# Product brief: six-axis desktop collaborative robot arm

**Who and why**
- Colleges, labs and small workshops that teach robotics or sort light parts want an arm that stands on a bench and can be guided by hand.
- Dealers in teaching equipment sell it and repair it with hand tools.

**Performance**
- Payload 1 kg, with its centre at the tool face
- Working radius 350 mm, from shoulder axis to tool roll axis
- 120°/s on every axis
- Travel each way from upright: 150° at the base, 120° elsewhere
- Repeatability ±0.5 mm

**Size, mass, supply**
- Footprint within 160 × 160 mm, loose leads aside
- At most 3.87 kg with bench fixing and stop button, without adapter
- 24 V, 220 W desk adapter; no separate control cabinet

**Must fit**
- Bench: M6 threads on a 125 mm square, two 5 mm pins 96 mm apart on its centre line
- Tools: ISO 9409-1-31.5-4-M5; 8-pole M8 socket to IEC 61076-2-104 near the tool
- Six inputs and six outputs at 24 V; screen, keyboard and network plug straight in

**Use and safety**
- Dry rooms up to 30 °C, no fan noise
- No leads outside the arm between base and tool end
- People push it with up to 30 N at the tool, also when it is off. No push may damage its leads.
- The stop button cuts drives and tool; the computer stays on.
- Without power the arm may sink, at no more than 0.25 m/s at the tool (the slow-speed limit of ISO 10218-1).

**Business**
- 800 a year
- Works cost at most €1,500
- We assemble laboratory instruments. Tooling must pay back within 2,000 arms, and assembly is by hand without setting jigs.
- A dealer replaces any joint motor within an hour.

# The design

## What 1 kg at 350 mm asks of each joint

I split the radius into 135 mm upper arm, 120 mm forearm and 95 mm wrist. The worst pose tilts the wrist so that the tool face lies 255 + √(95² + 65.5²) = 370 mm from the shoulder axis. My mass estimates are 0.79 kg for the upper arm, 0.62 for the forearm, 0.35 for the wrist and 0.57 for the head.

J2 then holds 9.81 × (1 × 0.37 + 0.57 × 0.33 + 0.35 × 0.26 + 0.62 × 0.191 + 0.79 × 0.076) = 8.1 N·m. The others follow likewise.

| Axis | Holds, N·m | Rated | Peak |
|---|---|---|---|
| J1 base | 0 (1.2 to reach 120°/s in 0.5 s) | 2.8 | 8.3 |
| J2 shoulder | 8.1 | 8.8 | 26.4 |
| J3 elbow | 4.2 | 5.1 | 15.3 |
| J4 wrist pitch | 1.7 | 2.3 | 6.8 |
| J5 wrist turn | 0.7 | 2.3 | 6.8 |
| J6 tool roll | 0 | 2.3 | 6.8 |

Speed has to come on top. J2's servo runs free at 150°/s, so at 120°/s it has 24 × (1 − 120/150) = 4.8 V left over 1.8 Ω, or 2.7 A. Holding takes 8.1 / 5.87 N·m per A = 1.4 A.

## Choices that shape the arm

| Question | Chosen | Rejected, and why |
|---|---|---|
| Joint drive | Bought 24 V bus servos with spur gears, driver and encoder | Strain-wave units: at my allowance of €200 each, six take €1,200 of the €1,500 |
| Joint bearing | Slim crossed-roller bearing round each output | The servo's own bearings: 0.02 mm of play over 20 mm is 0.35 mm at 350 mm |
| Links | Plastic skin on an aluminium plate | Skin alone: split lengthwise, a tube of 35 mm radius and 2.5 mm wall twists about 8° over 135 mm under 1 N·m |
| Elbow | Links side by side, 91 mm apart | Forks: a second bearing at each of J2 to J4 |
| Lead through a joint | Flat spiral round the coupling | Straight through the middle: the servo's shaft is there |

With the tool turned sideways, payload, head and forearm put 9.81 × (1 × 0.087 + 0.57 × 0.033 − 0.62 × 0.048) = 0.7 N·m of twist into the upper arm. Its 6 mm plate turns about 0.1° under that.

## One joint, made in two sizes

J1 to J3 use a 40 × 51 × 5 mm bearing, J4 to J6 a 30 × 41 × 5. Each servo sits behind its link's plate, and a turned seat on the front holds the bearing. A coupling runs in the bearing and carries the next link.

The coupling grips the splined shaft with four jaws on a 1:5 cone, and a clamp ring closes them. At J2's peak the teeth push the jaws apart with 26.4 N·m / 4.55 mm × tan 30° = 3.4 kN. Three M2.5 screws pull with about 2.3 kN, which the cone turns into some 11 kN at a friction of 0.1. The servo has 0.5 mm of play in its plate, so the jaws centre it and its own screws are tightened last. No setting jig is needed.

J2's coupling sees an estimated 145 MPa at its slit ends under reversing load, too near the fatigue limit of aluminium 7075, which is 159. So it is of steel 42CrMo4, heat-treated to 1,000 MPa, with a limit of some 400. J1 and J3 have the same piece, so that no repair can put a weaker one in the shoulder. Each weighs 64 g instead of 22.

## Keeping the lead alive when a hand turns the arm

One four-core lead (24 V, two bus wires, ground) runs from servo to servo. Through J1 to J5 it becomes four tapes, 8 mm wide and 0.5 mm thick together. They lie like a clock spring between a still cup and a spool that turns. The smallest spool has a 10 mm radius, 20 times that thickness.

A hand could wind the coil too far, so tabs on two steel rings meet at about ±172° (±170° at J4 and J5). A 30 N push gives up to 12 N·m there. On J1's tab that is 544 N at 2 mm from its root, or 580 MPa in a 3 × 1.25 mm section. Full-hard 301 strip yields at some 950 MPa.

## Stiffness where plates meet round feet

The shoulder, wrist and head brackets are 6 mm plates standing on turned feet, located by a tongue in a groove. With the arm upright, a 30 N sideways push makes 12.5 N·m at the shoulder's foot. Two M3 screws only 2.2 mm from the edge of the tongue's flat end would each take 2.8 kN. Two braces widen that stance to 23 mm, so the two screws at their toes take some 270 N each.

## A base that is also the cabinet

The computer stands on the mounting plate with its ports at the rear panel, and the power board lies above it. Four posts carry a deck with the J1 drive over both. An aluminium bridge leads the processor's 6 W into the plate: 6 × (3.5 + 2 K/W) = 33 K over the room, without a fan.

The stop button opens a relay and a transistor in series in the servo rail, which also feeds the tool. The relay then lays 0.5 Ω across the rail, so the motors brake the sinking arm.

Relay and transistor each have their own contact in the stop box and their own pair of wires, since a single pair, crushed and shorted, would leave the button dead. A 1 kΩ resistor at each contact and another on the board let 12 mA through. A pressed button or a cut wire lets none through, and a short 24 mA. The board takes either, on either pair, as a stop.

## Materials and processes at 800 a year

| Pieces | Material | Process and what it asks |
|---|---|---|
| Link shells, joint rings, base housing | PC-ABS | Injection moulded; seams on the widest line, but stepped at the three elbows to open the way to the hubs' screws; draft from 0.6° on bosses and ribs, except where caps grip |
| Screw caps | TPE | Injection moulded |
| Lead cups; spools | Acetal; PA6 | Injection moulded |
| Seats, hubs, feet, clamp rings, collar, flange, small couplings | Aluminium 6061 | Turned, then drilled; small couplings also broached and slit |
| Large couplings | Steel 42CrMo4, heat-treated | Turned, broached, slit |
| Mounting plate, deck, stiffeners, braces, wrist and head brackets, heat bridge | Aluminium 6061 | Laser-cut; milled where they fit, and round the stiffeners' ribs |
| Shoulder bracket | Aluminium 7075 | Laser-cut, milled |
| Posts | Aluminium 6061 | Sawn from hexagon bar, turned round at the foot, tapped |
| Retainers, stop rings | Stainless spring steel 301 | Laser-cut, tabs relieved |
| Port panel | Aluminium 5052 | Laser-cut, bent once |
| Boards | FR4 | Etched, reflowed |

Moulds suit the skins because these carry little load. Die-cast load-bearing shells would need dearer tools to pay back over the same 2,000 arms. The plates and turned pieces need no dedicated moulds or dies.

Servos, bearings, computer, LED module, connectors and stop box are bought.

## Assembly and repair

1. Fit panel, computer, heat bridge, power board and posts on the plate.
2. Wind each lead on its spool in plain view, and put the cup over it.
3. Build the J1 drive on the deck, screw the deck to the posts, and lower the housing over it.
4. Add shoulder, upper arm, forearm, wrist and head, plugging each servo at its open back.
5. Fit tool board and flange, run every joint, then close the covers.

A servo comes out from behind and leaves its bearing in place. Its clamp screws are reached only with the next link off.

## Check against the brief

| Target | Verdict |
|---|---|
| 1 kg payload | Not yet shown for J2: it has only 8% in hand, on estimated masses and a rating taken as a third of peak. The links have to be weighed and that rating proved warm. Every other axis is under rated torque by calculation |
| 350 mm radius | Met: 135 + 120 + 95 |
| 120°/s | Met by calculation: J3 comes closest, with 4.8 V / 4 Ω = 1.2 A at that speed against 0.7 A to hold |
| Travel | Met: ±168° at the base, at least ±135° elsewhere; near 120° at the shoulder the elbow has to be bent to clear the bench |
| ±0.5 mm | To be tested: half a step of the 14-bit encoders (360°/16,384) at J2, J3 and J4 adds up to 0.011° × (370 + 235 + 115 mm) = 0.14 mm at the tool face in the worst pose, where 12 bits would give 0.55; the rest, such as gear play, is for the test to show |
| 3.87 kg | Missed: about 4.48 kg, 16% over. Larger motors, stiff plates and steel couplings cost this, and the arm needs them, so I ask the buyer: will some 4.5 kg do? |
| 160 mm footprint | Met: 145 mm plate; the power plug stands out 2 mm more, and the stop box stands apart on its lead |
| Bench, tool and M8 fits | Bench and M8 met; tool fit met for tools that centre in the 20 mm recess, and for those that centre round the standard's 40 mm rim and reach no more than 4 mm over it. Behind that step the flange is 58 mm across for its own screws; of its 8.7 mm, their 3 mm heads and the 1.6 mm under them leave no deeper step. Tools that reach further need a longer flange, so I ask the buyer whether there are any |
| Inputs, outputs, screen, keyboard, network | Met, at the rear panel |
| 24 V, 220 W, no cabinet | Met, if the controller shares the power: the drivers' limits add up to 17.2 A against 9.2 |
| 30 °C, no fan | No fan: met. Heat to be tested; I expect J2's case near 55 °C, with cut-out at 70 |
| Leads inside | Met as far as the head; a tool's own lead needs slack for J6 |
| 30 N push | Met by calculation for a steady push against the stops; a fast swing into them is to be tested. Guiding by hand isn't shown: the force needed to turn the gears, up to 400:1, has to be measured |
| Stop button | Met; a cut or a short across a contact in the stop lead stops the arm too |
| Sinking at 0.25 m/s | To be tested; estimate 0.23 |
| Motor replaced in an hour | To be tested; for J4's motor, J5's servo has to come out first. Screws and plugs hold every servo, so hand tools do |
| €1,500 | Not costed; served by spur-gear servos, two joint sizes and laser-cut plates |
| Tooling payback | Not costed; served by moulding only skins and small plastic pieces |
| Assembly without setting jigs | Met: couplings centre the servos, dowels align the links |

Weak spot I accept:
- There are no holding brakes, as the brief lets the arm sink.

What holds up release:
- The stops hold a hand, but J2 at full peak torque would bend its tab (about 1,280 MPa against 950). The large rings need tabs 4 mm wide instead of 3, which brings it to some 720.
- The buyer has to answer on mass and on tools.
- The tests and costings still open in the table have to be done.
- J2's coupling needs an endurance test, since the arm drops unbraked if it breaks. The test also has to show that the clamp ring still grips: steel jaws are three times as stiff to shut.

design.py (build123d, millimetres) builds the pieces and their assembly, and ends with product, the parts list, where each made piece names the folder of its shop programs. Its other words: bodies: what moves as one, the first standing still; joins: how the copies of a body hold; joints: a tree, each at 0 in the pose drawn; cables: drawn only; order: each copy with the way it comes from, and how far; show: about six seconds of the product at work; stands: false if it is held, hung or bolted down; mounted: what a wall, door or bench holds; yearly: how many are made in a year; spec: the ratings, loads, sizes and flows of such a product; drives: what moves each axis; tools: tool points with their payload. Part 1 of 3:

FILE: design.py
"""Six-axis desktop collaborative arm: 1 kg payload, 350 mm working radius, controller in the base."""

import math
from functools import cache
from types import SimpleNamespace as Sizes

from build123d import *


# ---- Axes
SHOULDER_HEIGHT = 181  # J2 over the bench; 173 over the plate
UPPER_ARM_LENGTH, FOREARM_LENGTH, WRIST_LENGTH, FLANGE_REACH = 135, 120, 95, 65.5
ARM_OFFSET, WRIST_OFFSET = 91, 89  # sideways, along J2 and J3, and along J4
POSE = [29.5, -11, -118, -55, -115, 0]  # from the upright zero pose
TRAVEL = [168, 135, 145, 148, 168, 180]  # each way from zero

# ---- Joints. In every link z is the axis that it drives, and x runs back along the link.
FRAME, RECESS = 6, 1.5  # link plate, and its recess for the seat
SERVO_BOSS, SPLINE_FLOAT, SPLINE_LENGTH = 4.4, 0.6, 7  # a servo's pilot, the air between it and the coupling, and the teeth in mesh
SERVO_PLAY = 0.5  # round a servo's pilot: the coupling centres the servo, whose screws are tightened last
CONE, JAW_SLIT = 1 / 5, 0.8  # a coupling's waist is a cone, slit into four jaws
SPLINE_SLIP = 0.03  # the jaws are broached this much wider than they are drawn, which is shut; the shafts are ordered to a ring gauge, as drawn to 0.05 under
TAKE_UP, CLAMP_LAND = 0.6, 1  # how much further a clamp ring can be drawn, and the plain mouth of its bore
SEAT_LENGTH, BEARING_WIDTH, RETAINER = 18, 5, 1.5
COUPLING_FLOOR, COUPLING_SHOULDER, PILOT = 2.5, 3.5, 2
STOP_TAB, STOP_GAP = 3, 0.5  # the tabs of stop ring and retainer meet at 172 degrees each way from zero, 170 in the wrist
TAB_RELIEF, RELIEF_LAND, RETAINER_HOLE = 0.25, 0.1, 2.7  # the tabs stand this far off the bearing, from just beyond their ring's edge
PLAY, PRESS, LEAD_IN, EDGE = 0.04, 0.01, 0.4, 0.3  # off a pilot, on a bearing journal, large and small chamfer
NIP = 0.15  # seat and journal are this much shorter than the bearing, so that the screws clamp its rings
DOWEL, DOWEL_TIGHT, DOWEL_SLIP = 3, 2.98, 3.05
CLEAR = {2: 2.4, 2.5: 2.9, 3: 3.4, 4: 4.5, 6: 6.6}  # clearance holes
PITCH = {2: 0.4, 2.5: 0.45, 3: 0.5, 4: 0.7, 5: 0.8}
SINK = {d: 2.24 * d for d in (3, 4)}  # countersinks for ISO 10642


class Spec(Sizes):
    """A set of named sizes."""
    __hash__, __eq__ = object.__hash__, object.__eq__


LARGE = Spec(  # J1 to J3, crossed-roller bearing 40 x 51 x 5; the spline is DIN 5481 8 x 10
    name="Large", face=20, bore=40, outside=51, seat=62, hub_angles=range(30, 360, 60), hub_circle=32, dowel_angle=180, frame_side=1,
    width=34, near=16, far=46, height=41, corner=6, bevel=4, boss=25, teeth=28, spline=(8.1, 10.1),
    case_screw=3, case_screw_length=40, case_x=(-11, 30), case_y=12.5, passage=25, outlet_r=20.5, slot_angle=90, exit_r=10.5, exit_angle=0,
    waist=12.8, jaw_length=9.5, clamp=24.4, clamp_circle=19.4, clamp_screw=2.5, clamp_screw_length=10,
    turns=4.25, coil=475, ring_circle=47.4, web=4.6, edge_screws=(-11, 11), marks=(0, 180))
HEAVY = Spec(**vars(LARGE) | dict(  # J2: the same joint on a larger servo
    width=42, near=17, far=48, height=47, corner=8, bevel=7, case_x=(-11, 38), case_y=16, slot_angle=180, turns=4.5, coil=502))
SMALL = Spec(  # J4 to J6, crossed-roller bearing 30 x 41 x 5; the spline is the servo makers' 25T
    name="Small", face=14, bore=30, outside=41, seat=52, hub_angles=(35, 145, 215, 325), hub_circle=24, dowel_angle=0, frame_side=-1,
    width=28.5, near=11.25, far=35.25, height=34, corner=5, bevel=3, boss=18, teeth=25, spline=(5.3, 5.9),
    case_screw=2.5, case_screw_length=35, case_x=(-7, 20), case_y=10.5, passage=18, outlet_r=16.8, slot_angle=90, exit_r=9, exit_angle=270,
    waist=8, jaw_length=10, clamp=17.6, clamp_circle=13.6, clamp_screw=2, clamp_screw_length=8,
    turns=4.5, coil=387, ring_circle=37.6, web=0, edge_screws=(-10, 10), marks=(90,))
SEAT_ANGLES = (0, 60, 120, 180, 250, 300)  # one screw is out of step, so that the retainer's tab has only one place
PLUG, PLUG_DEPTH, HEADER_FLOOR = (10, 4.5, 9), 5, 3  # four-pole servo bus plug, and how far it goes in
PLUG_TOP = HEADER_FLOOR + PLUG[2]
BUS_PINS = ("+24V", "A", "B", "GND")  # pins 1 to 4 of every bus socket; all leads are wired pin for pin
OUTLET_DROP, INLET_X = 12, 5  # where the leads leave a servo's plugs: behind its face, and along its side
LEAD = 1.8  # thickness of the flat bus lead, 4 x 0.75 mm2, where it lies still
TAPE, TAPE_WIDTH = 0.5, 8  # the bus lead through a joint: four flexing tapes, one on another
SLOT, CHEEK = (13, 5.5), 2.2  # a slot that passes a plug, and the height of the two cheeks that then stand in it
CASSETTE_WALL, CASSETTE_PLAY, CASSETTE_GAP = 1.1, 0.1, 0.5  # cup and spool of a joint's lead; the gap lies between them
CUP_FLOOR, SPOOL_FLOOR, CUP_ROUND = 1, 0.9, 0.5  # the round at the foot of a cup's wall is no more than the tape's play in height
BUSH_TIGHT, HUB_BUSH, HUB_BUSH_WALL = 0.5, 3, 1.5  # the open rubber bush in a hub: over its hole, long, and its wall
for j in (LARGE, HEAVY, SMALL):
    j.front = j.face + FRAME  # the link plate's face that carries the seat
    j.top = j.front + SEAT_LENGTH  # end of seat, bearing and coupling
    j.low, j.under = j.face + SERVO_BOSS + SPLINE_FLOAT, j.top - BEARING_WIDTH - COUPLING_SHOULDER  # ends of the coupling's waist
    j.inner_shoulder, j.outer_shoulder, j.register = j.bore + 3, j.outside - 3, j.outside
    j.hub_bore, j.spline_relief = j.passage - 3, math.ceil(2 * j.spline[1]) / 2
    j.jaw_root, j.clamp_top = j.waist + CONE * SPLINE_LENGTH, j.under - TAKE_UP - SPOOL_FLOOR
    j.coil_room = j.clamp_top - (j.front - RECESS + CUP_FLOOR)  # from floor to floor
    j.cup_r, j.spool_r = j.outer_shoulder / 2 - CASSETTE_PLAY - CASSETTE_WALL, j.clamp / 2 + CASSETTE_PLAY + CASSETTE_WALL  # the lead's coil lies between these
    j.slot_r = j.cup_r - 1  # the plate's slot, under the cup's wall
    j.inlet_y = -(j.width + PLUG[1] + 0.5) / 2
    j.seat_circle = j.seat - 5
    j.case_spots = [(x, s * j.case_y) for x in j.case_x for s in (1, -1)]
    j.case_head = j.front - RECESS - 0.6 - j.case_screw_length  # the tips stay under the lead's cup

# ---- Shells
WALL, DRAFT, STUB_DRAFT = 2.5, 0.6, 0.8
TAPER, STUB_TAPER = (math.tan(math.radians(angle)) for angle in (DRAFT, STUB_DRAFT))
BIG_R, MID_R, SLIM_R = 37, 34, 29.5  # tubes at J1 and J2, at J3, and from J4 on
STUB, RING, JOINT_GAP, SEAM = 43, 7, 0.4, 0.3  # tube centre to joint gap; white ring with its gap; seam of a cover
RING_WALL, RING_WEB, RING_ROUND = 2, 1.8, 1  # the round lies inside, between band and web
LIP, LIP_INSET, LIP_PLAY = 1.5, 1.3, 0.15
COLLAR, COLLAR_CORNER = 3, 5  # the closed band at a body's input end, and the seam's corner there
CAP, CAP_LEAN, CAP_CROWN = 8, 0.735, 33  # lean: a cap's distance from the middle, in tube radii
CAP_DEPTH, CAP_WALL, CAP_GRIP, CAP_BEAD = 6.2, 1.2, 2, (8.4, 1)  # bead: across, high
BOSS_MEET, BOSS_FLOOR, BOSS, BOSS_PILOT, HEAD_ROOM = -4, 2, 6, 2.5, 6.4  # cover screws
INSERT, INSERT_LENGTH, INSERT_BOSS, RIB = 4, 4, 7.5, 1.5
MARK = (2, 0.5, 6)  # zero mark, with a round end: wide, deep, long
DIMPLE = 4.5  # the small dimple on the inside of the forearm's elbow: it runs out this far to the seam, so that it leaves the mould
NECK, J1_LIFT = 101, 58  # top of the base; origin of the J1 drive

SHOULDER = Spec(joint=HEAVY, r=BIG_R, stub=STUB, sweep=6, blend=5, inlet=SHOULDER_HEIGHT - NECK - RING, skirt=(19, 22), step=(4, 5), collar=8, corner=COLLAR_CORNER, leg=40, screws=(52,), inserts=(42, 54))
UPPER_ARM = Spec(joint=LARGE, r=MID_R, stub=STUB, sweep=10, blend=6, length=UPPER_ARM_LENGTH, far=(BIG_R, 14, 3.5), screws=(34, 96), inserts=(52, 88), ribs=(2, 14))
FOREARM = Spec(joint=SMALL, r=SLIM_R, stub=STUB, sweep=5, blend=8, length=FOREARM_LENGTH, far=(MID_R, 10, 6), screws=(30, 84), inserts=(42, 76), ribs=(3, 9))
WRIST = Spec(joint=SMALL, r=SLIM_R, stub=STUB, sweep=8, blend=6, inlet=WRIST_OFFSET - STUB - RING, skirt=(16, 20), step=(10, 12), collar=COLLAR, corner=COLLAR_CORNER, leg=30, screws=(24,), inserts=(31,))
HEAD = Spec(joint=SMALL, r=SLIM_R, stub=46.3, sweep=0, blend=5, inlet=WRIST_LENGTH - STUB - RING, skirt=(16, 22), step=(4, 20), collar=COLLAR, corner=9, leg=30, screws=(), inserts=(35,))
ARM_INLET = ARM_OFFSET - STUB - RING
HEAD_TOP, HEAD_TOP_R, HEAD_BELLY_R, HEAD_EDGE = 46.5, 28.3, 30.1, 2.5
LED, LED_DEPTH, LED_CORNER = 24, 14, 3
LED_ROWS, PIN_PITCH, PIN, PIN_SOCKET, POCKET_WALL = (-7.62, 7.62), 2.54, 0.64, 5, 1.8
PRY = (1.5, 6, 4)  # notch beside the LED module, for a nail: wide, long, deep
SOCKET_Z, SOCKET_THREAD, SOCKET_FLANGE = -19, (10, 0.75), (11.5, 1.2)  # M8 tool socket to IEC 61076-2-104, flush with the skin
SOCKET_SEAT, SOCKET_WALL, SOCKET_LENGTH, SOCKET_NUT = 28.3, 2.8, 12, (12, 2)  # its seat from the axis, the wall there, its body, its nut
BOARD, TOOL_BOARD, TOOL_BOARD_Z, TOOL_CIRCLE, TOOL_ANGLES = 1.6, 49, -26, 41.5, (140, 220)
TOOL_HEADER, SPOT_FACE = (6.5, 17.6), 4
TAIL_HEADER, TAIL_PLUG, BOARD_NOTCH = (0, -19.5), (8.6, 4, 5), (15.5, 13.4)  # for the tool socket's tail; the notch lets the socket pass: from the axis, wide

# ---- Hubs, collar and flange. A hub stands in the frame of the link that drives it.
HUB_DISC, FOOT_GROOVE, EDGE_THREAD, RUN_OUT = 4, 1, 10, 2
TONGUE, TONGUE_HIGH, TONGUE_PLAY = 5, 1.3, 0.12  # milled on a bracket's end, since rolled plate holds no fit; the foot's groove is wider by the play
SHOULDER_FOOT = Spec(joint=LARGE, seam=NECK - J1_LIFT, disc=66, thick=6.2, foot=True)
UPPER_HUB = Spec(joint=LARGE, seam=STUB, disc=54, thick=HUB_DISC, reach=ARM_OFFSET - LARGE.front)
FOREARM_HUB = Spec(joint=LARGE, seam=STUB, disc=54, thick=HUB_DISC, reach=ARM_OFFSET - SMALL.front)
WRIST_FOOT = Spec(joint=SMALL, seam=STUB, disc=52, thick=4.8, foot=True)
TOOL_HUB = Spec(joint=SMALL, seam=49.6, disc=53, thick=5, tool=True)
HUBS = [SHOULDER_FOOT, UPPER_HUB, FOREARM_HUB, WRIST_FOOT, WRIST_FOOT, TOOL_HUB]
for h in HUBS:
    h.under = h.seam + JOINT_GAP + h.joint.web + RING_WEB  # the face that the white ring is screwed to
    h.end = getattr(h, "reach", h.under + h.thick)
    h.sole = h.joint.top + (0 if h is TOOL_HUB else RETAINER)  # on the stop ring; J6 has none
BRACE_THICK, BRACE_TOE, BRACE_HEEL, BRACE_SCREW = 8, 5, (11, 18), 13.5  # heel: long, high
HUB_PAD, LEG_RIB_SPAN, LEG_RIB_GAP = 46, (14, 5), 0.3  # a stiffener's round end; its two ribs stop this short of each axis, and flank the servo
COLLAR_SHOWN, COLLAR_WELL, COLLAR_SCREW_Z = 3.1, 1.8, 44.5
COUNTERBORE, BUTTON_SINK, FLANGE_SCREW_Z = 6, 2, 58.4  # for M3 heads
FLANGE_PILOT, FLANGE_DOWEL_ANGLE, TOOL_HUB_BORE = 15, 180, 12
FLANGE, FLANGE_EDGE, FLANGE_CIRCLE = 58, 1.5, 47
TOOL_RIM, TOOL_RIM_DEPTH = 40, 4  # the flange steps down to this at the tool face; its own screws' heads lie under the step
TOOL_PCD, TOOL_RECESS, TOOL_RECESS_DEPTH, TOOL_SCREW, TOOL_DOWEL = 31.5, 20, 4, 5, 5  # ISO 9409-1-31.5-4-M5

# ---- Base
PLATE, PLATE_THICK, PLATE_CORNER, BENCH_HOLES = 145, 8, 3, 125
BENCH_DOWEL, BENCH_DOWELS = 5, [(48, 0), (-48, 0)]  # H7; they put the robot back in its taught place
BASE_PROFILE = [(57.2, PLATE_THICK + 0.5), (55.4, 84.5), (BIG_R + 0.3, 93.5), (BIG_R, NECK)]
BASE_ROUND, BASE_FLAT, BASE_FLAT_LEAN = 9, 47.2, 1
BASE_SCREW, BASE_RECESS = (40, 20), 7
BASE_INNER_ROUND, RECESS_ROUND = WALL / 2, 0.6  # inside, along the flat and round the bosses; at a recess's floor, beside the screw's head
PORT_WINDOW = (56, 74)  # wide, top
DECK, DECK_FLAT, POST, POST_AT, POST_THREAD = 98, 40.8, 9, (33.5, 28), 12  # the flat backs the port panel; posts of hexagon bar
POST_FOOT = (7, 11)  # a post's lower end is turned round, to pass the computer's power socket: across, long
DECK_Z = J1_LIFT + LARGE.face
PANEL, PANEL_Y, PANEL_WIDTH, PANEL_TOP, PANEL_CORNER = 1.5, 42.5, 62, 83, 7
PANEL_FOOT, PANEL_TONGUE, PANEL_SCREW_Y = 6.5, (7, 11.5), 35  # the foot and its two tongues (wide, deep) keep clear of the legs of the computer's ports
VENTS, VENT, VENT_Z = range(-24, 25, 4), (2, 7), 70
COMPUTER, COMPUTER_Z, COMPUTER_EDGE, COMPUTER_HOLES = (56, 85, 1.5), 12, 40.5, (49, 58)  # single-board computer
NETWORK = Spec(wide=16, high=13.5, deep=21.3, flare=(0, 0), mouths=[(2, 12)], leg=3.2, legs=(5.7, [32.1]), pins=(10, (22.5, 26.5)))  # RJ45
USB = Spec(wide=13.2, high=16, deep=17.5, flare=(0.95, 0.4), mouths=[(1, 6.5), (9.5, 15)], leg=2.3, legs=(6.6, [27, 32.7]), pins=(8.5, (26.6, 30.8)))  # two of type A
PORTS, PORT_NOSE, PORT_LEG, PORT_PLAY = [(-17.75, NETWORK), (1, USB), (19, USB)], 2.5, 2, 0.3  # x; how far they stand out before and under the board
PROCESSOR_AT, PROCESSOR, VIDEO_PORTS = (-4, -15), (15, 2.4), (-18.5, -5)
POWER_PORT = Spec(y=-33.3, wide=8.9, high=3.3, deep=7.4, nose=1.25, mouth=(8.3, 2.6, 6.2))  # USB type C; it stays empty, since the power board feeds the computer
BRIDGE_Y, BRIDGE_THICK, BRIDGE_FOOT, BRIDGE_ARM, BRIDGE_SCREWS = -16, 12, (31, 47), (19, 28), (35, 43)  # heat bridge: its foot in x, its arm in z
GAP_PAD, BRIDGE_THREAD = 0.8, 9  # a 1 mm pad, as squeezed
PAD_Z = COMPUTER_Z + COMPUTER[2] + PROCESSOR[1]
VIDEO_PLUG_AT = (COMPUTER[0] / 2 + 1, VIDEO_PORTS[1], COMPUTER_Z + COMPUTER[2] + 1.5)
STACK, POWER_BOARD = 19, 104  # 3 mm over the USB shells for leads clipped to 1.2, and 2.9 under the J1 servo for parts of 1.75
BOARD_Z = COMPUTER_Z + COMPUTER[2] + STACK
BOARD_TOP = BOARD_Z + BOARD
JACK_AT, JACK_HEIGHT, JACK_HOLE = (-51.5, -2), 11, 11
JACK_PINS, JACK_PIN = [(JACK_AT[0] + x, JACK_AT[1] + y) for x, y in ((12, 0), (6, 0), (6, -4))], 1.8
STOP_AT, STOP_HEIGHT, STOP_PLUG, STOP_WINDOW = (-46, 14), 4.3, (10.2, 15), (11.6, 16.6)  # the plug has four poles, 2.5 apart: wide, high
IO_X, IO_SIZE, IO_PLUG = 14, (25.9, 9.2, 7.3), (24.5, 9.4, 11.1)  # MC 1,5/7-G-3,5 and its plug MC 1,5/7-ST-3,5
SWITCH_AT, SWITCH_CUT = (-15, 57), (19.2, 12.9)  # x, z
VIDEO_AT, VIDEO_NOSE, VIDEO_SCREW = (14, 54), (15, 5.6), 7.5  # HDMI type A, with one screw above it
BUS_HEADER, SWITCH_HEADER, STACK_HEADER = (-25, -9), (0, 26), (-24.5, -31)
STOP_BOX_AT = (5, 165)


def circle_spots(d, count, start=0):
    return [polar(d / 2, start + 360 * k / count) for k in range(count)]


def polar(r, angle):
    return r * math.cos(math.radians(angle)), r * math.sin(math.radians(angle))


def corners(x, y):
    return [(x, y), (-x, y), (-x, -y), (x, -y)]


for j in (LARGE, HEAVY, SMALL):
    j.seat_spots = [polar(j.seat_circle / 2, angle) for angle in SEAT_ANGLES]
    j.hub_spots = [polar(j.hub_circle / 2, angle) for angle in j.hub_angles]
    j.dowel_spot = polar(j.hub_circle / 2, j.dowel_angle)
    j.clamp_spots = circle_spots(j.clamp_circle, 3, j.exit_angle + 180)
    j.ring_spots = circle_spots(j.ring_circle, 3, 180 * (j.frame_side > 0))
    j.edge_spots = [(j.frame_side * (j.face + FRAME / 2), y) for y in j.edge_screws]
for link in (UPPER_ARM, FOREARM):
    link.dowel_spot = (link.length + LARGE.dowel_spot[0], -LARGE.dowel_spot[1])
    link.leg = link.joint.width + 2 * (LEG_RIB_GAP + link.ribs[0])
SHOULDER.leg_end = SHOULDER_HEIGHT - J1_LIFT - SHOULDER_FOOT.end + FOOT_GROOVE
WRIST.leg_end = WRIST_OFFSET - WRIST_FOOT.end + FOOT_GROOVE
HEAD.leg_end = WRIST_LENGTH - WRIST_FOOT.end + FOOT_GROOVE
BRACE_SPOTS = [(SHOULDER.leg_end - FOOT_GROOVE - BRACE_SCREW, s * LARGE.hub_circle / 2) for s in (1, -1)]
TOOL_SPOTS = [polar(TOOL_CIRCLE / 2, a) for a in TOOL_ANGLES]
FLANGE_SPOTS, FLANGE_DOWEL = circle_spots(FLANGE_CIRCLE, 4, 45), polar(FLANGE_CIRCLE / 2, FLANGE_DOWEL_ANGLE)
STACK_SPOTS = [(x, COMPUTER_EDGE - COMPUTER[1] + 3.5 + COMPUTER_HOLES[1] / 2 + y) for x, y in corners(COMPUTER_HOLES[0] / 2, COMPUTER_HOLES[1] / 2)]
PANEL_SPOTS = [(x, PANEL_SCREW_Y) for x, _ in PORTS[::2]]  # under the noses of the outer ports, between their legs
BRIDGE_SPOTS = [(x, BRIDGE_Y) for x in BRIDGE_SCREWS]
DECK_POSTS, DECK_SCREWS = corners(*POST_AT[::-1]), corners(*BASE_SCREW[::-1])  # in the J1 drive's frame

# ---- Features that many pieces share
UP = (Align.CENTER, Align.CENTER, Align.MIN)


def drill(spots, d, z0, z1):
    with Locations(*[(x, y, z0) for x, y in spots]):
        Cylinder(d / 2, z1 - z0, align=UP, mode=Mode.SUBTRACT)


def countersink(spots, d, z, way):
    """A 90 degree countersink in the face at z; way points out of that face."""
    for x, y in spots:
        add(Solid.make_cone(d / 2, 0.5, d / 2 - 0.5, Plane((x, y, z), z_dir=(0, 0, -way))), mode=Mode.SUBTRACT)


def lead_in(spot, d, z, way):
    """The chamfer at the mouth of a milled bore."""
    add(Solid.make_cone(d / 2 + EDGE, d / 2, EDGE, Plane((*spot, z), z_dir=(0, 0, -way))), mode=Mode.SUBTRACT)


def block(x, y, z, mode=Mode.ADD):
    """A box between the limits (from, to) on each axis."""
    with Locations((x[0], y[0], z[0])):
        Box(x[1] - x[0], y[1] - y[0], z[1] - z[0], align=(Align.MIN,) * 3, mode=mode)


def slot_at(r, angle):
    """The place of a lead's slot: x runs along it, and y away from the axis."""
    return Rot(0, 0, angle - 90) * Pos(0, r)


def lead_slot(r, angle, z0, z1):
    with BuildSketch(Plane.XY.offset(z0)) as slot:
        with Locations(slot_at(r, angle)):
            SlotOverall(*SLOT)
    extrude(slot.sketch, amount=z1 - z0, mode=Mode.SUBTRACT)


def spline_outline(j, over=0):
    """The teeth of a servo's shaft, over larger across: flats of a fifth of the pitch at tip and root."""
    root, tip = ((d + over) / 2 for d in j.spline)
    return [polar(r, 360 * (k + t) / j.teeth) for k in range(j.teeth) for r, t in ((tip, -0.1), (tip, 0.1), (root, 0.4), (root, 0.6))]


def about(middle, width):
    return middle - width / 2, middle + width / 2


def chamfered(outside, inside):
    """The two contours (diameter, z) of a turned piece, from its lower end up. A third number breaks that corner."""
    ring, out = [*outside, *inside[::-1]], []
    for k, p in enumerate(ring):
        if len(p) == 2:
            out.append([p])
            continue
        ways = [((q[0] - p[0]) / 2, q[1] - p[1]) for q in (ring[k - 1], ring[(k + 1) % len(ring)])]
        out.append([(p[0] + 2 * p[2] * r / math.hypot(r, z), p[1] + p[2] * z / math.hypot(r, z)) for r, z in ways])
    return sum(out[:len(outside)], []), sum(out[len(outside):], [])[::-1]


def turn(outside, inside=None):
    """Revolves the section between two contours of (diameter, z)."""
    inside = inside or [(0, outside[0][1]), (0, outside[-1][1])]
    with BuildSketch(Plane.XZ) as section:
        Polygon(*[(d / 2, z) for d, z in [*outside, *inside[::-1]]], align=None)
    revolve(section.sketch, axis=Axis.Z)


def rim_at(part, r, z):
    """The circular edges about the axis that have this radius and height."""
    return [e for e in part.edges().filter_by(GeomType.CIRCLE) if abs(e.radius - r) < 0.1 and abs(e.arc_center.Z - z) < 0.01]


def pin(x, y, d, z0, z1, draft=DRAFT):
    """A drafted round boss or core pin: d across at its tip z0, growing toward its root z1."""
    grow = abs(z1 - z0) * math.tan(math.radians(draft))
    place = Plane((x, y, z0), x_dir=(1, 0, 0), z_dir=(0, 0, z1 - z0))
    return Solid.make_cone(d / 2, d / 2 + grow, abs(z1 - z0), place) if draft else Solid.make_cylinder(d / 2, abs(z1 - z0), place)


def core_pin(x, y, d, z0, z1):
    """A drafted blind hole: d across at its mouth z0."""
    return pin(x, y, d - 2 * abs(z1 - z0) * TAPER, z1, z0)


def rib(x, y0, y1, z0, z1):
    """A drafted rib across the link at x: RIB thick at its edge z0."""
    grow = abs(z1 - z0) * TAPER
    section = Wire.make_polygon([(x - RIB / 2, y0, z0), (x + RIB / 2, y0, z0), (x + RIB / 2 + grow, y0, z1), (x - RIB / 2 - grow, y0, z1)])
    return Solid.extrude(Face(section), (0, y1 - y0, 0))


# ---- The skin of the links
ROUND = [(1, 0), (1, 1), (0, 1), (-1, 1), (-1, 0), (-1, -1), (0, -1), (1, -1), (1, 0)]  # a circle's control points; +1 is the inside of the bend
ARC = [1, math.sqrt(0.5), 1]


def lofted(spans):
    """A closed tube. Each span runs through two sections (straight) or four (a bend)."""
    faces = [Face.make_bezier_surface([ring[q:q + 3] for ring in rings], [ARC] * len(rings)) for rings in spans for q in (0, 2, 4, 6)]
    for ring in (spans[0][0], spans[-1][-1]):
        faces.append(Face(Wire([Edge.make_bezier(*ring[q:q + 3], weights=ARC) for q in (0, 2, 4, 6)])))
    return Solid(Shell(faces)).fix()


def elbow(stub_r, tube_r, length, sweep, blend, x0=0, way=1):
    """Sections from a stub's end round the bend into the tube: a ball outside, a blend inside."""
    def stub(w, y, z):
        return x0 + way * w * stub_r(z), y * stub_r(z), z

    def tube(w, y, x):
        return x0 + way * x, y * tube_r(x), w * tube_r(x)

    corner_x, corner_z, bulge = stub_r(tube_r(0)), tube_r(stub_r(0)), 4 / 3 * (math.sqrt(2) - 1)
    rows = []
    for w, y in ROUND:
        x, z = (corner_x + blend, corner_z + blend) if w > 0 else (sweep, sweep)
        rows.append((stub(w, y, length), stub(w, y, z), stub(w, y, z - bulge * (z - w * corner_z)), tube(w, y, x - bulge * (x - w * corner_x)), tube(w, y, x)))
    return [list(ring) for ring in zip(*rows)]


def straight(link):
    return hasattr(link, "length")


def tube_radius(link, x):
    near = link.r + (link.stub - link.sweep) * STUB_TAPER
    if straight(link):
        return near + (link.far[0] + (ARM_INLET - link.far[1]) * STUB_TAPER - near) * x / link.length
    return near + (link.r - near) * x / link.inlet


@cache
def head_skin(inset, flare):
    """The T of the head. Inside, the barrel is one cone, which opens toward the body or toward the cover."""
    with BuildPart() as tee:
        if inset == WALL:
            radii = (HEAD_TOP_R - WALL - 0.2, HEAD_BELLY_R - WALL + 1) if flare else (HEAD.r - WALL + (HEAD.stub + HEAD_TOP) * TAPER, HEAD.r - WALL)
            turn([(2 * radii[0], WALL - HEAD_TOP), (2 * radii[1], HEAD.stub + 1)])
        else:
            with BuildSketch(Plane.XZ):
                with BuildLine():
                    top, end = (HEAD_TOP_R - inset, inset - HEAD_TOP), (HEAD.r - inset, HEAD.stub)
                    FilletPolyline(top, (HEAD_BELLY_R - inset, -1), end, radius=60)
                    Polyline(end, (0, end[1]), (0, top[1]), top)
                make_face()
            revolve(axis=Axis.Z)
        add(Solid.make_cylinder(HEAD.r - 0.2 - inset - 0.2 * (inset == WALL), HEAD.inlet + (inset == WALL), Plane((0, 0, 0), x_dir=(0, 0, -1), z_dir=(1, 0, 0))))
        if not inset:
            fillet(tee.edges().filter_by(GeomType.BSPLINE), HEAD.blend)
        if inset in (0, WALL):
            fillet(tee.edges().sort_by(Axis.Z)[0], 1 if inset else HEAD_EDGE)
    return tee.part.solid()


@cache
def skin(link, inset=0, flare=False):
    """A link as one solid, or what lies inset inside it. With flare, the stub opens toward its end, as a cover's core must."""
    if link is HEAD:
        return head_skin(inset, flare)
    past, lean = inset == WALL, -STUB_TAPER if flare else STUB_TAPER
    root = tube_radius(link, 0) - inset
    near = elbow(lambda z: root - (z - link.sweep) * lean, lambda x: tube_radius(link, x) - inset, link.stub + past, link.sweep, link.blend + inset)
    if not straight(link):
        r = tube_radius(link, link.inlet + past) - inset
        return lofted([near[:2], near[1:], [near[4], [(link.inlet + past, y * r, w * r) for w, y in ROUND]]])
    _, sweep, blend = link.far
    far_root = tube_radius(link, link.length) - inset
    far = elbow(lambda z: far_root - (z - sweep) * lean, lambda x: tube_radius(link, link.length - x) - inset, ARM_INLET + past, sweep, blend + inset, link.length, -1)[::-1]
    return lofted([near[:2], near[1:], [near[4], far[0]], far[:4], far[3:]])


FAR = 70  # well outside every shell


def seam(link, skirt=True):
    """The corners (x, z, radius) of the seam, seen from the side. It follows the widest line; on the elbows a skirt opens the way to the hub's screws."""
    foot = 8 if link is HEAD else 0.6 * link.sweep
    widest = [(-FAR, link.sweep, 0), (-1, link.sweep, 0.8 * link.sweep), (foot, 0, 0.8 * link.sweep)] if link.sweep else [(-FAR, 0, 0)]
    if straight(link):
        sweep = link.far[1]
        return [*widest, (link.length - 0.6 * sweep, 0, 0.8 * sweep), (link.length + 1, sweep, 0.8 * sweep), (link.length + FAR, sweep, 0)]
    low, high = link.skirt
    step = [(-FAR, low - (high - low) * (FAR - link.r) / (link.r - 7), 0), (-7, high, link.step[0]), (foot, 0, link.step[1])]
    edge = link.inlet - link.collar
    return [*(step if skirt else widest), (edge, 0, link.corner), (edge + 1, -FAR, 0)]


def prism(points):
    """What lies inside an outline of (x, z, corner radius), right across the link."""
    with BuildPart() as part:
        with BuildSketch(Plane.XZ) as outline:
            Polygon(*[p[:2] for p in points], align=None)
            for x, z, r in points:
                if r:
                    fillet(outline.vertices().sort_by_distance((x, z, 0))[0], r)
        extrude(amount=FAR, both=True)
    return part.part.solid()


def below(link, shift, skirt=True):
    """The cover's side of the seam, grown by shift."""
    line = [(x + shift * (not straight(link) and x > link.inlet / 2), z + shift, r) for x, z, r in seam(link, skirt)]
    return prism([*line, *([(line[-1][0], -FAR - 5, 0)] if straight(link) else []), (-FAR, -FAR - 5, 0)])


def lip_band(link, depth, short):
    """The strip under the seam in which the lip lies. It stops short of a collar."""
    line = seam(link) if straight(link) else [*seam(link)[:-2], (link.inlet - link.collar - link.corner - short, 0, 0)]
    return prism([*[(x, z + 1, r) for x, z, r in line], *[(x, z - depth, r) for x, z, r in line[::-1]]])


def screw_spots(link):
    """Each cover screw: x, y, and the z of its cap's seat."""
    return [(x, s * CAP_LEAN * tube_radius(link, x), CAP_DEPTH - tube_radius(link, x) * math.sqrt(1 - CAP_LEAN ** 2)) for x in link.screws for s in (1, -1)]


def groove(r, z0, z1):
    """Along a tube's +y side, round at z0."""
    wide, deep, _ = MARK
    end = Solid.make_cylinder(wide / 2, 2, Plane((0, r - deep, z0 + wide / 2), z_dir=(0, 1, 0)))
    return end + Solid.make_box(wide, 2, z1 - z0 - wide / 2, Plane((-wide / 2, r - deep, z0 + wide / 2)))


def zero_marks(j, r, z0, z1):
    """On both sides of a large joint, and on the outer side of a small one."""
    return [Rot(0, 0, angle) * groove(r, z0, z1) for angle in j.marks]


def collar_bore(link):
    """The inside of a collar, which a side core forms."""
    edge, r = link.inlet - link.collar, link.r - WALL + 0.3
    start = edge - link.corner - 1.5
    cone = Solid.make_cone(r, r + (link.inlet + 1 - start) * TAPER, link.inlet + 1 - start, Plane((start, 0, 0), x_dir=(0, 0, 1), z_dir=(1, 0, 0)))
    return cone & prism([(start - 1, -FAR, 0), (start - 1, 2, 0), (edge, 2.5, 0), (edge, FAR, 0), (link.inlet + 2, FAR, 0), (link.inlet + 2, -FAR, 0)])


@cache
def body_features(link):
    """A body before it is hollowed; its bosses and ribs; and their holes."""
    j, bosses, holes = link.joint, [], []
    with BuildPart() as blank:
        add(skin(link))
        add(below(link, SEAM / 2), mode=Mode.SUBTRACT)
        add(skin(link, LIP_INSET) & lip_band(link, LIP, 2.5))
        add(zero_marks(j, link.r, link.stub - MARK[2], link.stub + 1), mode=Mode.SUBTRACT)
        if link is FOREARM:
            add(Pos(link.length, 0) * Rot(0, 0, 90) * groove(MID_R, ARM_INLET - DIMPLE, ARM_INLET + 1), mode=Mode.SUBTRACT)
    for x, y, _ in screw_spots(link):
        r = tube_radius(link, x)
        bosses += [pin(x, y, BOSS, BOSS_MEET, r), rib(x, y, math.copysign(r, y), 2, r)]
        holes.append(core_pin(x, y, BOSS_PILOT, BOSS_MEET, math.sqrt((r - WALL) ** 2 - (abs(y) + BOSS_PILOT / 2) ** 2)))
    for x in link.inserts:
        r = tube_radius(link, x)
        bosses += [pin(x, 0, INSERT_BOSS, j.front, r + 8), *[rib(x, -r, r, j.front + 0.5, r + 8)] * straight(link)]
        holes.append(core_pin(x, 0, INSERT, j.front, r - WALL + 0.5))
    for angle in (45, 135, 225, 315) * (link is not HEAD):  # these centre the stub on the bearing seat
        low = link.stub - 7
        bosses.append(Rot(0, 0, angle - 90) * rib(0, j.seat / 2 + 0.1, link.r, low, link.stub + 1))
    return blank.part, [boss & skin(link, LIP_INSET + 0.4) for boss in bosses], holes


def drafted_box(x, wide, long, corner, margin, z0, z1):
    """A rounded rectangle with a margin round it at z0, growing toward z1."""
    with BuildPart() as box:
        with BuildSketch(Plane((x, 0, z0), x_dir=(1, 0, 0), z_dir=(0, 0, z1 - z0))):
            RectangleRounded(wide + 2 * margin, long + 2 * margin, corner + margin)
        extrude(amount=abs(z1 - z0), taper=-DRAFT)
    return box.part.solid()


@cache
def cover_features(link):
    """A cover before it is hollowed; the rebate for the lip; its bosses; and what is sunk into it from outside."""
    bosses, recesses = [], []
    with BuildPart() as blank:
        add(skin(link))
        add(below(link, -SEAM / 2), mode=Mode.INTERSECT)
    rebate = skin(link, LIP_INSET - LIP_PLAY) & lip_band(link, LIP + 0.3, 2)
    for x, y, seat in screw_spots(link):
        floor = BOSS_MEET - BOSS_FLOOR
        bosses += [pin(x, y, HEAD_ROOM + 3, BOSS_MEET, seat, 1), pin(x, y, CAP + 3, seat + 1.5, -FAR / 2 - 5, 1)]
        steps = [pin(x, y, CAP, seat, seat - CAP_GRIP, 0), pin(x, y, HEAD_ROOM, floor, seat - 1, 1), pin(x, y, CLEAR[3], BOSS_MEET, floor - 1, 1)]
        recesses.append(pin(x, y, CAP, seat - CAP_GRIP, -FAR / 2 - 5, 1).fuse(*steps))
    if link is HEAD:
        under, room = TOOL_BOARD_Z - BOARD, 0.2  # a pocket for the LED module; its floor takes the cover's screw
        bosses.append(drafted_box(0, LED, LED, LED_CORNER, room + POCKET_WALL, under, -HEAD_TOP))
        openings = [drafted_box(x, PIN_PITCH, 5 * PIN_PITCH, 0.1, 0.5, under, under - WALL - 1) for x in LED_ROWS] + [pin(0, 0, CLEAR[3], under, under - WALL - 1)]
        recesses.append(drafted_box(0, LED, LED, LED_CORNER, room, under - WALL, -HEAD_TOP - 1).fuse(*openings))
        wall, (wide, long, deep) = LED / 2 + room, PRY
        bosses += [drafted_box(wall, 2 * wide, long, 0.5, POCKET_WALL, deep + POCKET_WALL - HEAD_TOP, -HEAD_TOP), socket_pad()]
        recesses[-1] += drafted_box(wall, 2 * wide, long, 0.5, 0, deep - HEAD_TOP, -HEAD_TOP - 1)
    return blank.part, rebate, [boss & skin(link, LIP_INSET + 0.4) for boss in bosses], recesses


def socket_pad():
    """A flat inside the head's cover, for the tool socket's nut"""
    x, (low, high) = SOCKET_WALL - SOCKET_SEAT, about(SOCKET_Z, SOCKET_NUT[0] + 2)
    return prism([(x, high, 0), (x, low, 0), (x + (low + HEAD_TOP) * TAPER, -HEAD_TOP, 0), (-FAR, -HEAD_TOP, 0), (-FAR, high, 0)])


SOCKET_PLANE = Plane((-SOCKET_SEAT, 0, SOCKET_Z), x_dir=(0, 0, 1), z_dir=(-1, 0, 0))


def socket_hole():
    """Through the wall, and a seat that sinks the socket's flange."""
    return SOCKET_PLANE * pin(0, 0, SOCKET_THREAD[0] + 0.2, -SOCKET_WALL - 2, 1).fuse(pin(0, 0, SOCKET_FLANGE[0] + 0.3, 0, 6))


def link_body(link):
    blank, bosses, holes = body_features(link)
    with BuildPart() as body:
        add(blank)
        add(skin(link, WALL), mode=Mode.SUBTRACT)
        for boss in bosses:
            add(boss)
        add(holes, mode=Mode.SUBTRACT)
        if not straight(link):
            add(collar_bore(link), mode=Mode.SUBTRACT)
    return body.part


def link_cover(link):
    blank, rebate, bosses, recesses = cover_features(link)
    with BuildPart() as cover:
        add(blank)
        add(rebate, mode=Mode.SUBTRACT)
        add(skin(link, WALL, not straight(link)), mode=Mode.SUBTRACT)
        for boss in bosses:
            add(boss)
        add(recesses + [socket_hole()] * (link is HEAD), mode=Mode.SUBTRACT)
    return cover.part


def make_shoulder_body():
    return link_body(SHOULDER)


def make_shoulder_cover():
    return link_cover(SHOULDER)


def make_upper_arm_body():
    return link_body(UPPER_ARM)


def make_upper_arm_cover():
    return link_cover(UPPER_ARM)


def make_forearm_body():
    return link_body(FOREARM)


def make_forearm_cover():
    return link_cover(FOREARM)


def make_wrist_body():
    return link_body(WRIST)


def make_wrist_cover():
    return link_cover(WRIST)


def make_head_body():
    return link_body(HEAD)


def make_head_cover():
    return link_cover(HEAD)


def cap_plug(inset):
    """A round plug whose top slopes with the tube. It grips with a soft bead at its rim."""
    centre = (-20, -CAP_LEAN * CAP_CROWN, CAP_DEPTH - 0.2 - CAP_CROWN * math.sqrt(1 - CAP_LEAN ** 2))
    side = pin(0, 0, CAP - 2 * inset - 0.3, 15, 0)
    if not inset:
        side = pin(0, 0, CAP_BEAD[0], 0, CAP_BEAD[1], 0) + core_pin(0, 0, CAP, CAP_BEAD[1], 15)
    return side & Solid.make_cylinder(CAP_CROWN - inset, 40, Plane(centre, x_dir=(0, 0, -1), z_dir=(1, 0, 0)))


def make_screw_cap():
    with BuildPart() as cap:
        add(cap_plug(0))
        add(cap_plug(CAP_WALL), mode=Mode.SUBTRACT)
    return cap.part


def ring_section(r, j):
    """Outer and inner contour of a white joint ring: a band, and a web at one end."""
    wide, hole, d = RING - JOINT_GAP - 0.2, j.inner_shoulder + 0.2, 2 * r
    lean = 2 * wide * TAPER
    if j.web:
        return [(d, 0), (d - lean, j.web + RING_WEB)], [(d - 2 * RING_WALL, 0), (d - 2 * RING_WALL - lean, j.web), (hole, j.web), (hole, j.web + RING_WEB)]
    return [(d - lean, 0), (d, wide)], [(hole, 0), (hole, RING_WEB), (d - 2 * RING_WALL - lean, RING_WEB), (d - 2 * RING_WALL, wide)]


def joint_ring(r, j, feet):
    with BuildPart() as ring:
        turn(*ring_section(r, j))
        fillet(rim_at(ring, r - RING_WALL, j.web or RING_WEB), RING_ROUND)
        drill(j.ring_spots, CLEAR[2], 0, RING)
        for x, y in j.edge_spots * feet:  # notches for the heads of a foot's screws
            with BuildSketch(Plane.XY.offset(j.web)):
                SlotCenterPoint((0.9 * x, 0.9 * y), (x, y), 6.2)
            extrude(amount=RING_WEB, mode=Mode.SUBTRACT)
        add(zero_marks(j, r, -MARK[0], RING), mode=Mode.SUBTRACT)
    return ring.part


def make_shoulder_ring():
    return joint_ring(BIG_R, LARGE, True)


def make_elbow_ring():
    return joint_ring(MID_R, LARGE, False)


def make_wrist_ring():
    return joint_ring(SLIM_R, SMALL, True)


@cache
def base_skin(inset):
    """The base: a drum with a sloping shoulder, a neck, and a flat at the back."""
    (r0, z0), (r1, z1), (r2, z2), (r3, z3) = BASE_PROFILE
    drop = inset * math.tan((math.pi / 2 - math.atan2(z2 - z1, r1 - r2)) / 2)
    points = [(r0 - inset, z0), (r1 - inset, z1 - drop), (r2 - inset, z2 - drop), (r3 - inset, z3)]
    with BuildPart() as drum:
        with BuildSketch(Plane.XZ) as section:
            Polygon((0, z0), *points, (0, z3), align=None)
            fillet(section.vertices().sort_by_distance((*points[1], 0))[0], BASE_ROUND - inset)
            fillet(section.vertices().sort_by_distance((*points[2], 0))[0], BASE_ROUND + inset)
        revolve(axis=Axis.Z)
        split(bisect_by=Plane((0, BASE_FLAT - inset, z0), z_dir=(0, *polar(1, BASE_FLAT_LEAN))), keep=Keep.BOTTOM)
    return drum.part.solid()


def base_room():
    """The inside of the base, with four bosses that stand on the deck. Its corners are round."""
    with BuildPart() as room:
        add(base_skin(WALL))
        flat = room.faces().filter_by(GeomType.PLANE).sort_by(Axis.Y)[-1]
        fillet(flat.edges().sort_by(Axis.Z)[1:], BASE_INNER_ROUND)
        add([pin(x, y, BASE_RECESS + 3.5, DECK_Z + FRAME, NECK) for x, y in corners(*BASE_SCREW)], mode=Mode.SUBTRACT)
        fillet(room.edges(Select.NEW), BASE_INNER_ROUND)
    return room.part.solid()


@cache
def base_features():
    """The room inside; what is sunk in from above; the port window; and the two side openings."""
    deck_top, (wide, top) = DECK_Z + FRAME, PORT_WINDOW
    wells = [pin(x, y, BASE_RECESS, deck_top + BOSS_FLOOR, NECK) for x, y in corners(*BASE_SCREW)]
    recesses = [well.fillet(RECESS_ROUND, well.edges().sort_by(Axis.Z)[:1]).fuse(pin(x, y, CLEAR[3], deck_top, NECK)) for well, (x, y) in zip(wells, corners(*BASE_SCREW))]
    recesses += [Rot(0, 0, 90) * mark for mark in zero_marks(LARGE, BIG_R, NECK - MARK[2] + 1, NECK + 1)]
    notch = prism([(-wide / 2 - 0.7, 0, 0), (-wide / 2, top, 3), (wide / 2, top, 3), (wide / 2 + 0.7, 0, 0)])
    with BuildPart() as sides:
        with BuildSketch(Plane.YZ.offset(-BASE_PROFILE[0][0] - 3)):
            with Locations((JACK_AT[1], BOARD_TOP + JACK_HEIGHT)):
                Circle(JACK_HOLE / 2)
            with Locations((STOP_AT[1], BOARD_TOP + STOP_PLUG[1] / 2)):
                RectangleRounded(*STOP_WINDOW, 1)
        extrude(amount=12)
    return base_room(), recesses, notch & Solid.make_box(2 * FAR, 30, NECK, Plane((-FAR, DECK_FLAT, 0))), sides.part


def make_base_housing():
    room, recesses, window, sides = base_features()
    with BuildPart() as housing:
        add(base_skin(0))
        add(room, mode=Mode.SUBTRACT)
        add([*recesses, window, sides], mode=Mode.SUBTRACT)
    return housing.part


# ---- Turned pieces of the joints
def seat_section(j):
    floor, step, spigot = j.front - RECESS + 0.1, j.top - BEARING_WIDTH, j.register - PLAY
    return chamfered([(spigot, floor, EDGE), (spigot, j.front), (j.seat, j.front, EDGE), (j.seat, j.top - NIP, EDGE)],
                     [(j.outer_shoulder, floor, EDGE), (j.outer_shoulder, step), (j.outside, step), (j.outside, j.top - NIP, EDGE)])


def bearing_seat(j):
    with BuildPart() as seat:
        turn(*seat_section(j))
        drill(j.seat_spots, CLEAR[2.5], j.front, j.top)
    return seat.part


def make_large_seat():
    return bearing_seat(LARGE)


def make_small_seat():
    return bearing_seat(SMALL)


def coupling_section(j):
    step, floor, relief = j.top - BEARING_WIDTH, j.under + COUPLING_FLOOR, j.low + SPLINE_LENGTH
    return chamfered([(j.waist, j.low, EDGE), (j.jaw_root, relief), (j.jaw_root, j.under), (j.inner_shoulder, j.under, LEAD_IN), (j.inner_shoulder, step),
                      (j.bore + PRESS, step), (j.bore + PRESS, j.top - NIP, LEAD_IN)],
                     [(j.spline[0], j.low, EDGE), (j.spline[0], relief), (j.spline_relief, relief), (j.spline_relief, floor), (j.passage, floor), (j.passage, j.top - NIP, LEAD_IN)])


def coupling(j):
    """Four splined jaws, and the disc that runs in the bearing. The jaws slide on the servo's shaft until the clamp ring shuts them.
    There is no shoulder: the bearing alone sets the height and takes the link's moment."""
    with BuildPart() as part:
        turn(*coupling_section(j))
        with BuildSketch(Plane.XY.offset(j.low)) as teeth:
            Polygon(*spline_outline(j), align=None)
        extrude(teeth.sketch, amount=SPLINE_LENGTH, mode=Mode.SUBTRACT)
        with Locations((0, 0, j.low)):
            for angle in (0, 90):
                Box(j.clamp, JAW_SLIT, j.jaw_length, rotation=(0, 0, angle), align=UP, mode=Mode.SUBTRACT)
        drill(j.clamp_spots, CLEAR[j.clamp_screw], j.under, j.top)
        lead_slot(j.exit_r, j.exit_angle, j.under, j.top)
        drill(j.hub_spots, 3, j.under, j.top)
        drill([j.dowel_spot], DOWEL_TIGHT, j.under, j.top)
    return part.part


def make_large_coupling():
    """Of heat-treated steel: at J2's slit ends the reversing load comes too near what aluminium endures."""
    return coupling(LARGE)


def make_small_coupling():
    return coupling(SMALL)


def clamp_section(j):
    small, large = j.waist + CONE * CLAMP_LAND, j.jaw_root + CONE * CLAMP_LAND
    return chamfered([(j.clamp, j.low, EDGE), (j.clamp, j.clamp_top, EDGE)],
                     [(small, j.low, EDGE), (small, j.low + CLAMP_LAND), (large, j.low + SPLINE_LENGTH + CLAMP_LAND), (large, j.clamp_top, EDGE)])


def clamp_ring(j):
    """Three screws draw it up the coupling's greased cone, and can do so again. Their pull stays in the coupling, and none of it reaches the servo.
    M2.5 at 0.4 N m shut the jaws with 11 kN, against 3.4 that J2's peak pushes them open with; M2 at 0.2 N m with 7 kN, against 2 in the wrist."""
    with BuildPart() as ring:
        turn(*clamp_section(j))
        drill(j.clamp_spots, j.clamp_screw, j.low, j.clamp_top)
    return ring.part


def make_large_clamp_ring():
    return clamp_ring(LARGE)


def make_small_clamp_ring():
    return clamp_ring(SMALL)

def cassette_half(j, floor, bore, outside, wall_r, slot_r, window, corner=0):
    """A disc with a round wall, from wall_r outward. One end of the lead's coil is folded over, lies in the wall's window (from, to along y), and
    leaves between two cheeks. These key the piece in its slot and stop the fold both ways, so that the coil can have only one length."""
    top, wide = floor + j.coil_room - CASSETTE_GAP, TAPE_WIDTH / 2 + 0.3
    lean = (top - floor) * TAPER
    with BuildPart() as half:
        with BuildSketch() as cheeks:
            with Locations((0, slot_r)):
                SlotOverall(SLOT[0] - 4 * CASSETTE_PLAY, SLOT[1] - 4 * CASSETTE_PLAY)
            Circle(outside / 2, mode=Mode.INTERSECT)
        extrude(cheeks.sketch, amount=-CHEEK)
        Cylinder(outside / 2, floor, align=UP)
        drill([(0, 0)], bore, -CHEEK, floor)
        turn([(2 * (wall_r + CASSETTE_WALL), floor), (2 * (wall_r + CASSETTE_WALL - lean), top)], [(2 * wall_r, floor), (2 * (wall_r + lean), top)])
        if corner:
            fillet(rim_at(half, wall_r, floor), corner)
        with BuildSketch(Plane.XZ.offset(-window[1])) as opening:
            side = [(wide, -CHEEK), (wide, floor), (wide + lean, top)]
            Polygon(*side, *[(-x, z) for x, z in side[::-1]], align=None)
        extrude(opening.sketch, amount=window[1] - window[0], mode=Mode.SUBTRACT)
    return half.part


def lead_cup(j):
    """It lines the floor and the wall of a bearing seat, and stands still."""
    outside = 2 * (j.cup_r + CASSETTE_WALL)
    return cassette_half(j, CUP_FLOOR, j.clamp + 1, outside, j.cup_r, j.slot_r, (j.slot_r, outside / 2), CUP_ROUND)


def lead_spool(j):
    """It hangs on the clamp ring and turns with it: the lead's drum, and the cup's lid."""
    bore = j.clamp_circle + j.clamp_screw + 2 * CASSETTE_PLAY
    return cassette_half(j, SPOOL_FLOOR, bore, j.outer_shoulder - 1, j.spool_r - CASSETTE_WALL, j.exit_r, (0, j.spool_r + 0.3))


def make_large_lead_cup():
    return lead_cup(LARGE)


def make_small_lead_cup():
    return lead_cup(SMALL)


def make_large_lead_spool():
    return lead_spool(LARGE)


def make_small_lead_spool():
    return lead_spool(SMALL)


def retainer(j):
    """It clamps the bearing's outer ring; its tab is the joint's fixed stop, and is relieved over the inner ring."""
    with BuildPart() as ring:
        with BuildSketch() as outline:
            Circle(j.seat / 2)
            Circle(j.outer_shoulder / 2, mode=Mode.SUBTRACT)
            with Locations((j.inner_shoulder / 2 + STOP_GAP, 0)):
                Rectangle(STOP_TAB, STOP_TAB, align=(Align.MIN, Align.CENTER))
        extrude(outline.sketch, amount=RETAINER)
        drill(j.seat_spots, RETAINER_HOLE, 0, RETAINER)
        drill([(0, 0)], j.outer_shoulder - 2 * RELIEF_LAND, 0, TAB_RELIEF)
    return ring.part


def make_large_retainer():
    return retainer(LARGE)


def make_small_retainer():
    return retainer(SMALL)


def stop_ring(j):
    """It lies between bearing and hub. Its tab keeps a hand from winding the lead too far, and is relieved on both faces, so that either may lie on the bearing."""
    with BuildPart() as ring:
        with BuildSketch() as outline:
            Rectangle(j.outer_shoulder / 2 - STOP_GAP, STOP_TAB, align=(Align.MAX, Align.CENTER))
            Circle(j.inner_shoulder / 2)
            Circle(j.passage / 2 + 0.1, mode=Mode.SUBTRACT)
        extrude(outline.sketch, amount=RETAINER)
        drill(j.hub_spots, CLEAR[3], 0, RETAINER)
        drill([j.dowel_spot], DOWEL + 0.2, 0, RETAINER)
        for z in (0, RETAINER - TAB_RELIEF):
            with BuildSketch(Plane.XY.offset(z)) as relief:
                Circle(j.seat / 2)
                Circle(j.inner_shoulder / 2 + RELIEF_LAND, mode=Mode.SUBTRACT)
            extrude(relief.sketch, amount=TAB_RELIEF, mode=Mode.SUBTRACT)
    return ring.part


def make_large_stop_ring():
    return stop_ring(LARGE)


def make_small_stop_ring():
    return stop_ring(SMALL)


def hub_section(h):
    j = h.joint
    pilot, low, rim = j.passage - PLAY, j.top - PILOT, h.under + h.thick
    outside = [(pilot, low, EDGE), (pilot, h.sole), (j.inner_shoulder, h.sole, EDGE), (j.inner_shoulder, h.under), (h.disc, h.under, LEAD_IN), (h.disc, rim, LEAD_IN)]
    if hasattr(h, "reach"):
        outside += [(j.inner_shoulder, rim), (j.inner_shoulder, h.end, LEAD_IN), (pilot, h.end), (pilot, h.end + PILOT, EDGE)]
    if hasattr(h, "tool"):
        return chamfered(outside, [(TOOL_HUB_BORE, low, EDGE), (TOOL_HUB_BORE, h.end - PILOT - 0.5), (FLANGE_PILOT, h.end - PILOT - 0.5), (FLANGE_PILOT, h.end, LEAD_IN)])
    return chamfered(outside, [(j.hub_bore, low, EDGE), (j.hub_bore, outside[-1][1], EDGE)])


def hub(h):
    """It clamps the bearing's inner ring, and carries the white ring and the next link."""
    j = h.joint
    with BuildPart() as part:
        turn(*hub_section(h))
        drill(j.hub_spots, CLEAR[3], h.sole, h.end)
        drill([j.dowel_spot], DOWEL_SLIP, h.sole, h.end)
        drill(j.ring_spots, 2, h.under, h.under + h.thick)
        if hasattr(h, "foot"):
            block(about(j.edge_spots[0][0], TONGUE + TONGUE_PLAY), (-h.disc, h.disc), (h.end - FOOT_GROOVE, h.end), Mode.SUBTRACT)
            drill(j.edge_spots, CLEAR[3], h.under, h.end)
        if hasattr(h, "tool"):
            drill(FLANGE_SPOTS, 3, h.under, h.end)
            drill([FLANGE_DOWEL], DOWEL_TIGHT, h.under, h.end)
            drill(j.hub_spots, COUNTERBORE, h.end - BUTTON_SINK, h.end)
    return part.part


def make_shoulder_foot():
    return hub(SHOULDER_FOOT)


def make_upper_arm_hub():
    return hub(UPPER_HUB)


def make_forearm_hub():
    return hub(FOREARM_HUB)


def make_wrist_foot():
    return hub(WRIST_FOOT)


def make_tool_hub():
    return hub(TOOL_HUB)


def collar_section():
    """The silver collar is also the retainer of the J6 bearing."""
    j, end, d = SMALL, TOOL_HUB.seam, 2 * SLIM_R
    step, bore, well = end - COLLAR_SHOWN, j.outer_shoulder, 2 * (SLIM_R - WALL)
    return chamfered([(well - 0.3, j.top, LEAD_IN), (well - 0.3, step), (d, step, EDGE), (d, end, EDGE)],
                     [(bore, j.top, EDGE), (bore, end - COLLAR_WELL, EDGE), (well, end - COLLAR_WELL), (well, end, EDGE)])


def make_collar():
    with BuildPart() as collar:
        turn(*collar_section())
        drill(SMALL.seat_spots, CLEAR[2.5], SMALL.top, TOOL_HUB.seam)
        drill(SMALL.seat_spots, 5, COLLAR_SCREW_Z, TOOL_HUB.seam)
    return collar.part


def flange_section():
    back, pilot, floor, step = TOOL_HUB.end, FLANGE_PILOT - PLAY, FLANGE_REACH - TOOL_RECESS_DEPTH, FLANGE_REACH - TOOL_RIM_DEPTH
    return chamfered([(pilot, back - PILOT, EDGE), (pilot, back), (FLANGE, back, EDGE), (FLANGE, step, FLANGE_EDGE), (TOOL_RIM, step), (TOOL_RIM, FLANGE_REACH, EDGE)],
                     [(0, back - PILOT), (0, floor), (TOOL_RECESS, floor), (TOOL_RECESS, FLANGE_REACH, LEAD_IN)])


def make_tool_flange():
    """Tool face to ISO 9409-1-31.5-4-M5. A dowel in the hub gives it one place only, with the tool's pin hole at J6's zero."""
    with BuildPart() as flange:
        turn(*flange_section())
        drill(circle_spots(TOOL_PCD, 4, 45), TOOL_SCREW, TOOL_HUB.end, FLANGE_REACH)
        drill([polar(TOOL_PCD / 2, 0)], TOOL_DOWEL, TOOL_HUB.end, FLANGE_REACH)
        drill([FLANGE_DOWEL], DOWEL_SLIP, TOOL_HUB.end, FLANGE_REACH)
        drill(FLANGE_SPOTS, CLEAR[3], TOOL_HUB.end, FLANGE_REACH)
        drill(FLANGE_SPOTS, COUNTERBORE, FLANGE_SCREW_Z, FLANGE_REACH)
    return flange.part


def make_post():
    length, (foot, step) = DECK_Z - PLATE_THICK, POST_FOOT
    with BuildPart() as post:
        with BuildSketch(Plane.XY.offset(step)):
            RegularPolygon(POST / 2, 6, major_radius=False)
        extrude(amount=length - step)
        Cylinder(foot / 2, step, align=UP)
        for d, depth in ((4, POST_THREAD), (4 - PITCH[4], POST_THREAD + RUN_OUT)):
            drill([(0, 0)], d, 0, depth)
            drill([(0, 0)], d, length - depth, length)
    return post.part


# ---- Plates and frames
def frame_outline(link, stock=0):
    """A disc under the bearing seat, and a leg that runs to a foot, or to the pad for a hub."""
    j, leg = link.joint, link.leg
    with BuildSketch() as outline:
        Circle(j.seat / 2)
        Rectangle(link.length if straight(link) else link.leg_end + stock, leg, align=(Align.MIN, Align.CENTER))
        if straight(link):
            with Locations((link.length, 0)):
                Circle(HUB_PAD / 2)
        fillet([v for v in outline.vertices() if abs(abs(v.Y) - leg / 2) < 0.01 and (straight(link) or v.X < j.seat / 2)], 6)
    return outline.sketch


def rib_limits(link):
    """From and to along x, and from and to across: the rib on one side of a stiffener."""
    return (LEG_RIB_SPAN[0], link.length - LEG_RIB_SPAN[1]), (link.leg / 2 - link.ribs[0], link.leg / 2)


def drive_mount(j):
    """Where a servo is screwed on from behind, and its bearing seat from the front."""
    floor = j.front - RECESS
    drill([(0, 0)], j.boss + SERVO_PLAY, j.face, j.front)
    drill([(0, 0)], j.register, floor, j.front)
    lead_in((0, 0), j.boss + SERVO_PLAY, j.face, -1)
    lead_in((0, 0), j.register, j.front, 1)
    drill(j.case_spots, j.case_screw, j.face, j.front)
    drill(j.seat_spots, 2.5, j.face, j.front)
    lead_slot(j.slot_r, j.slot_angle, j.face, j.front)
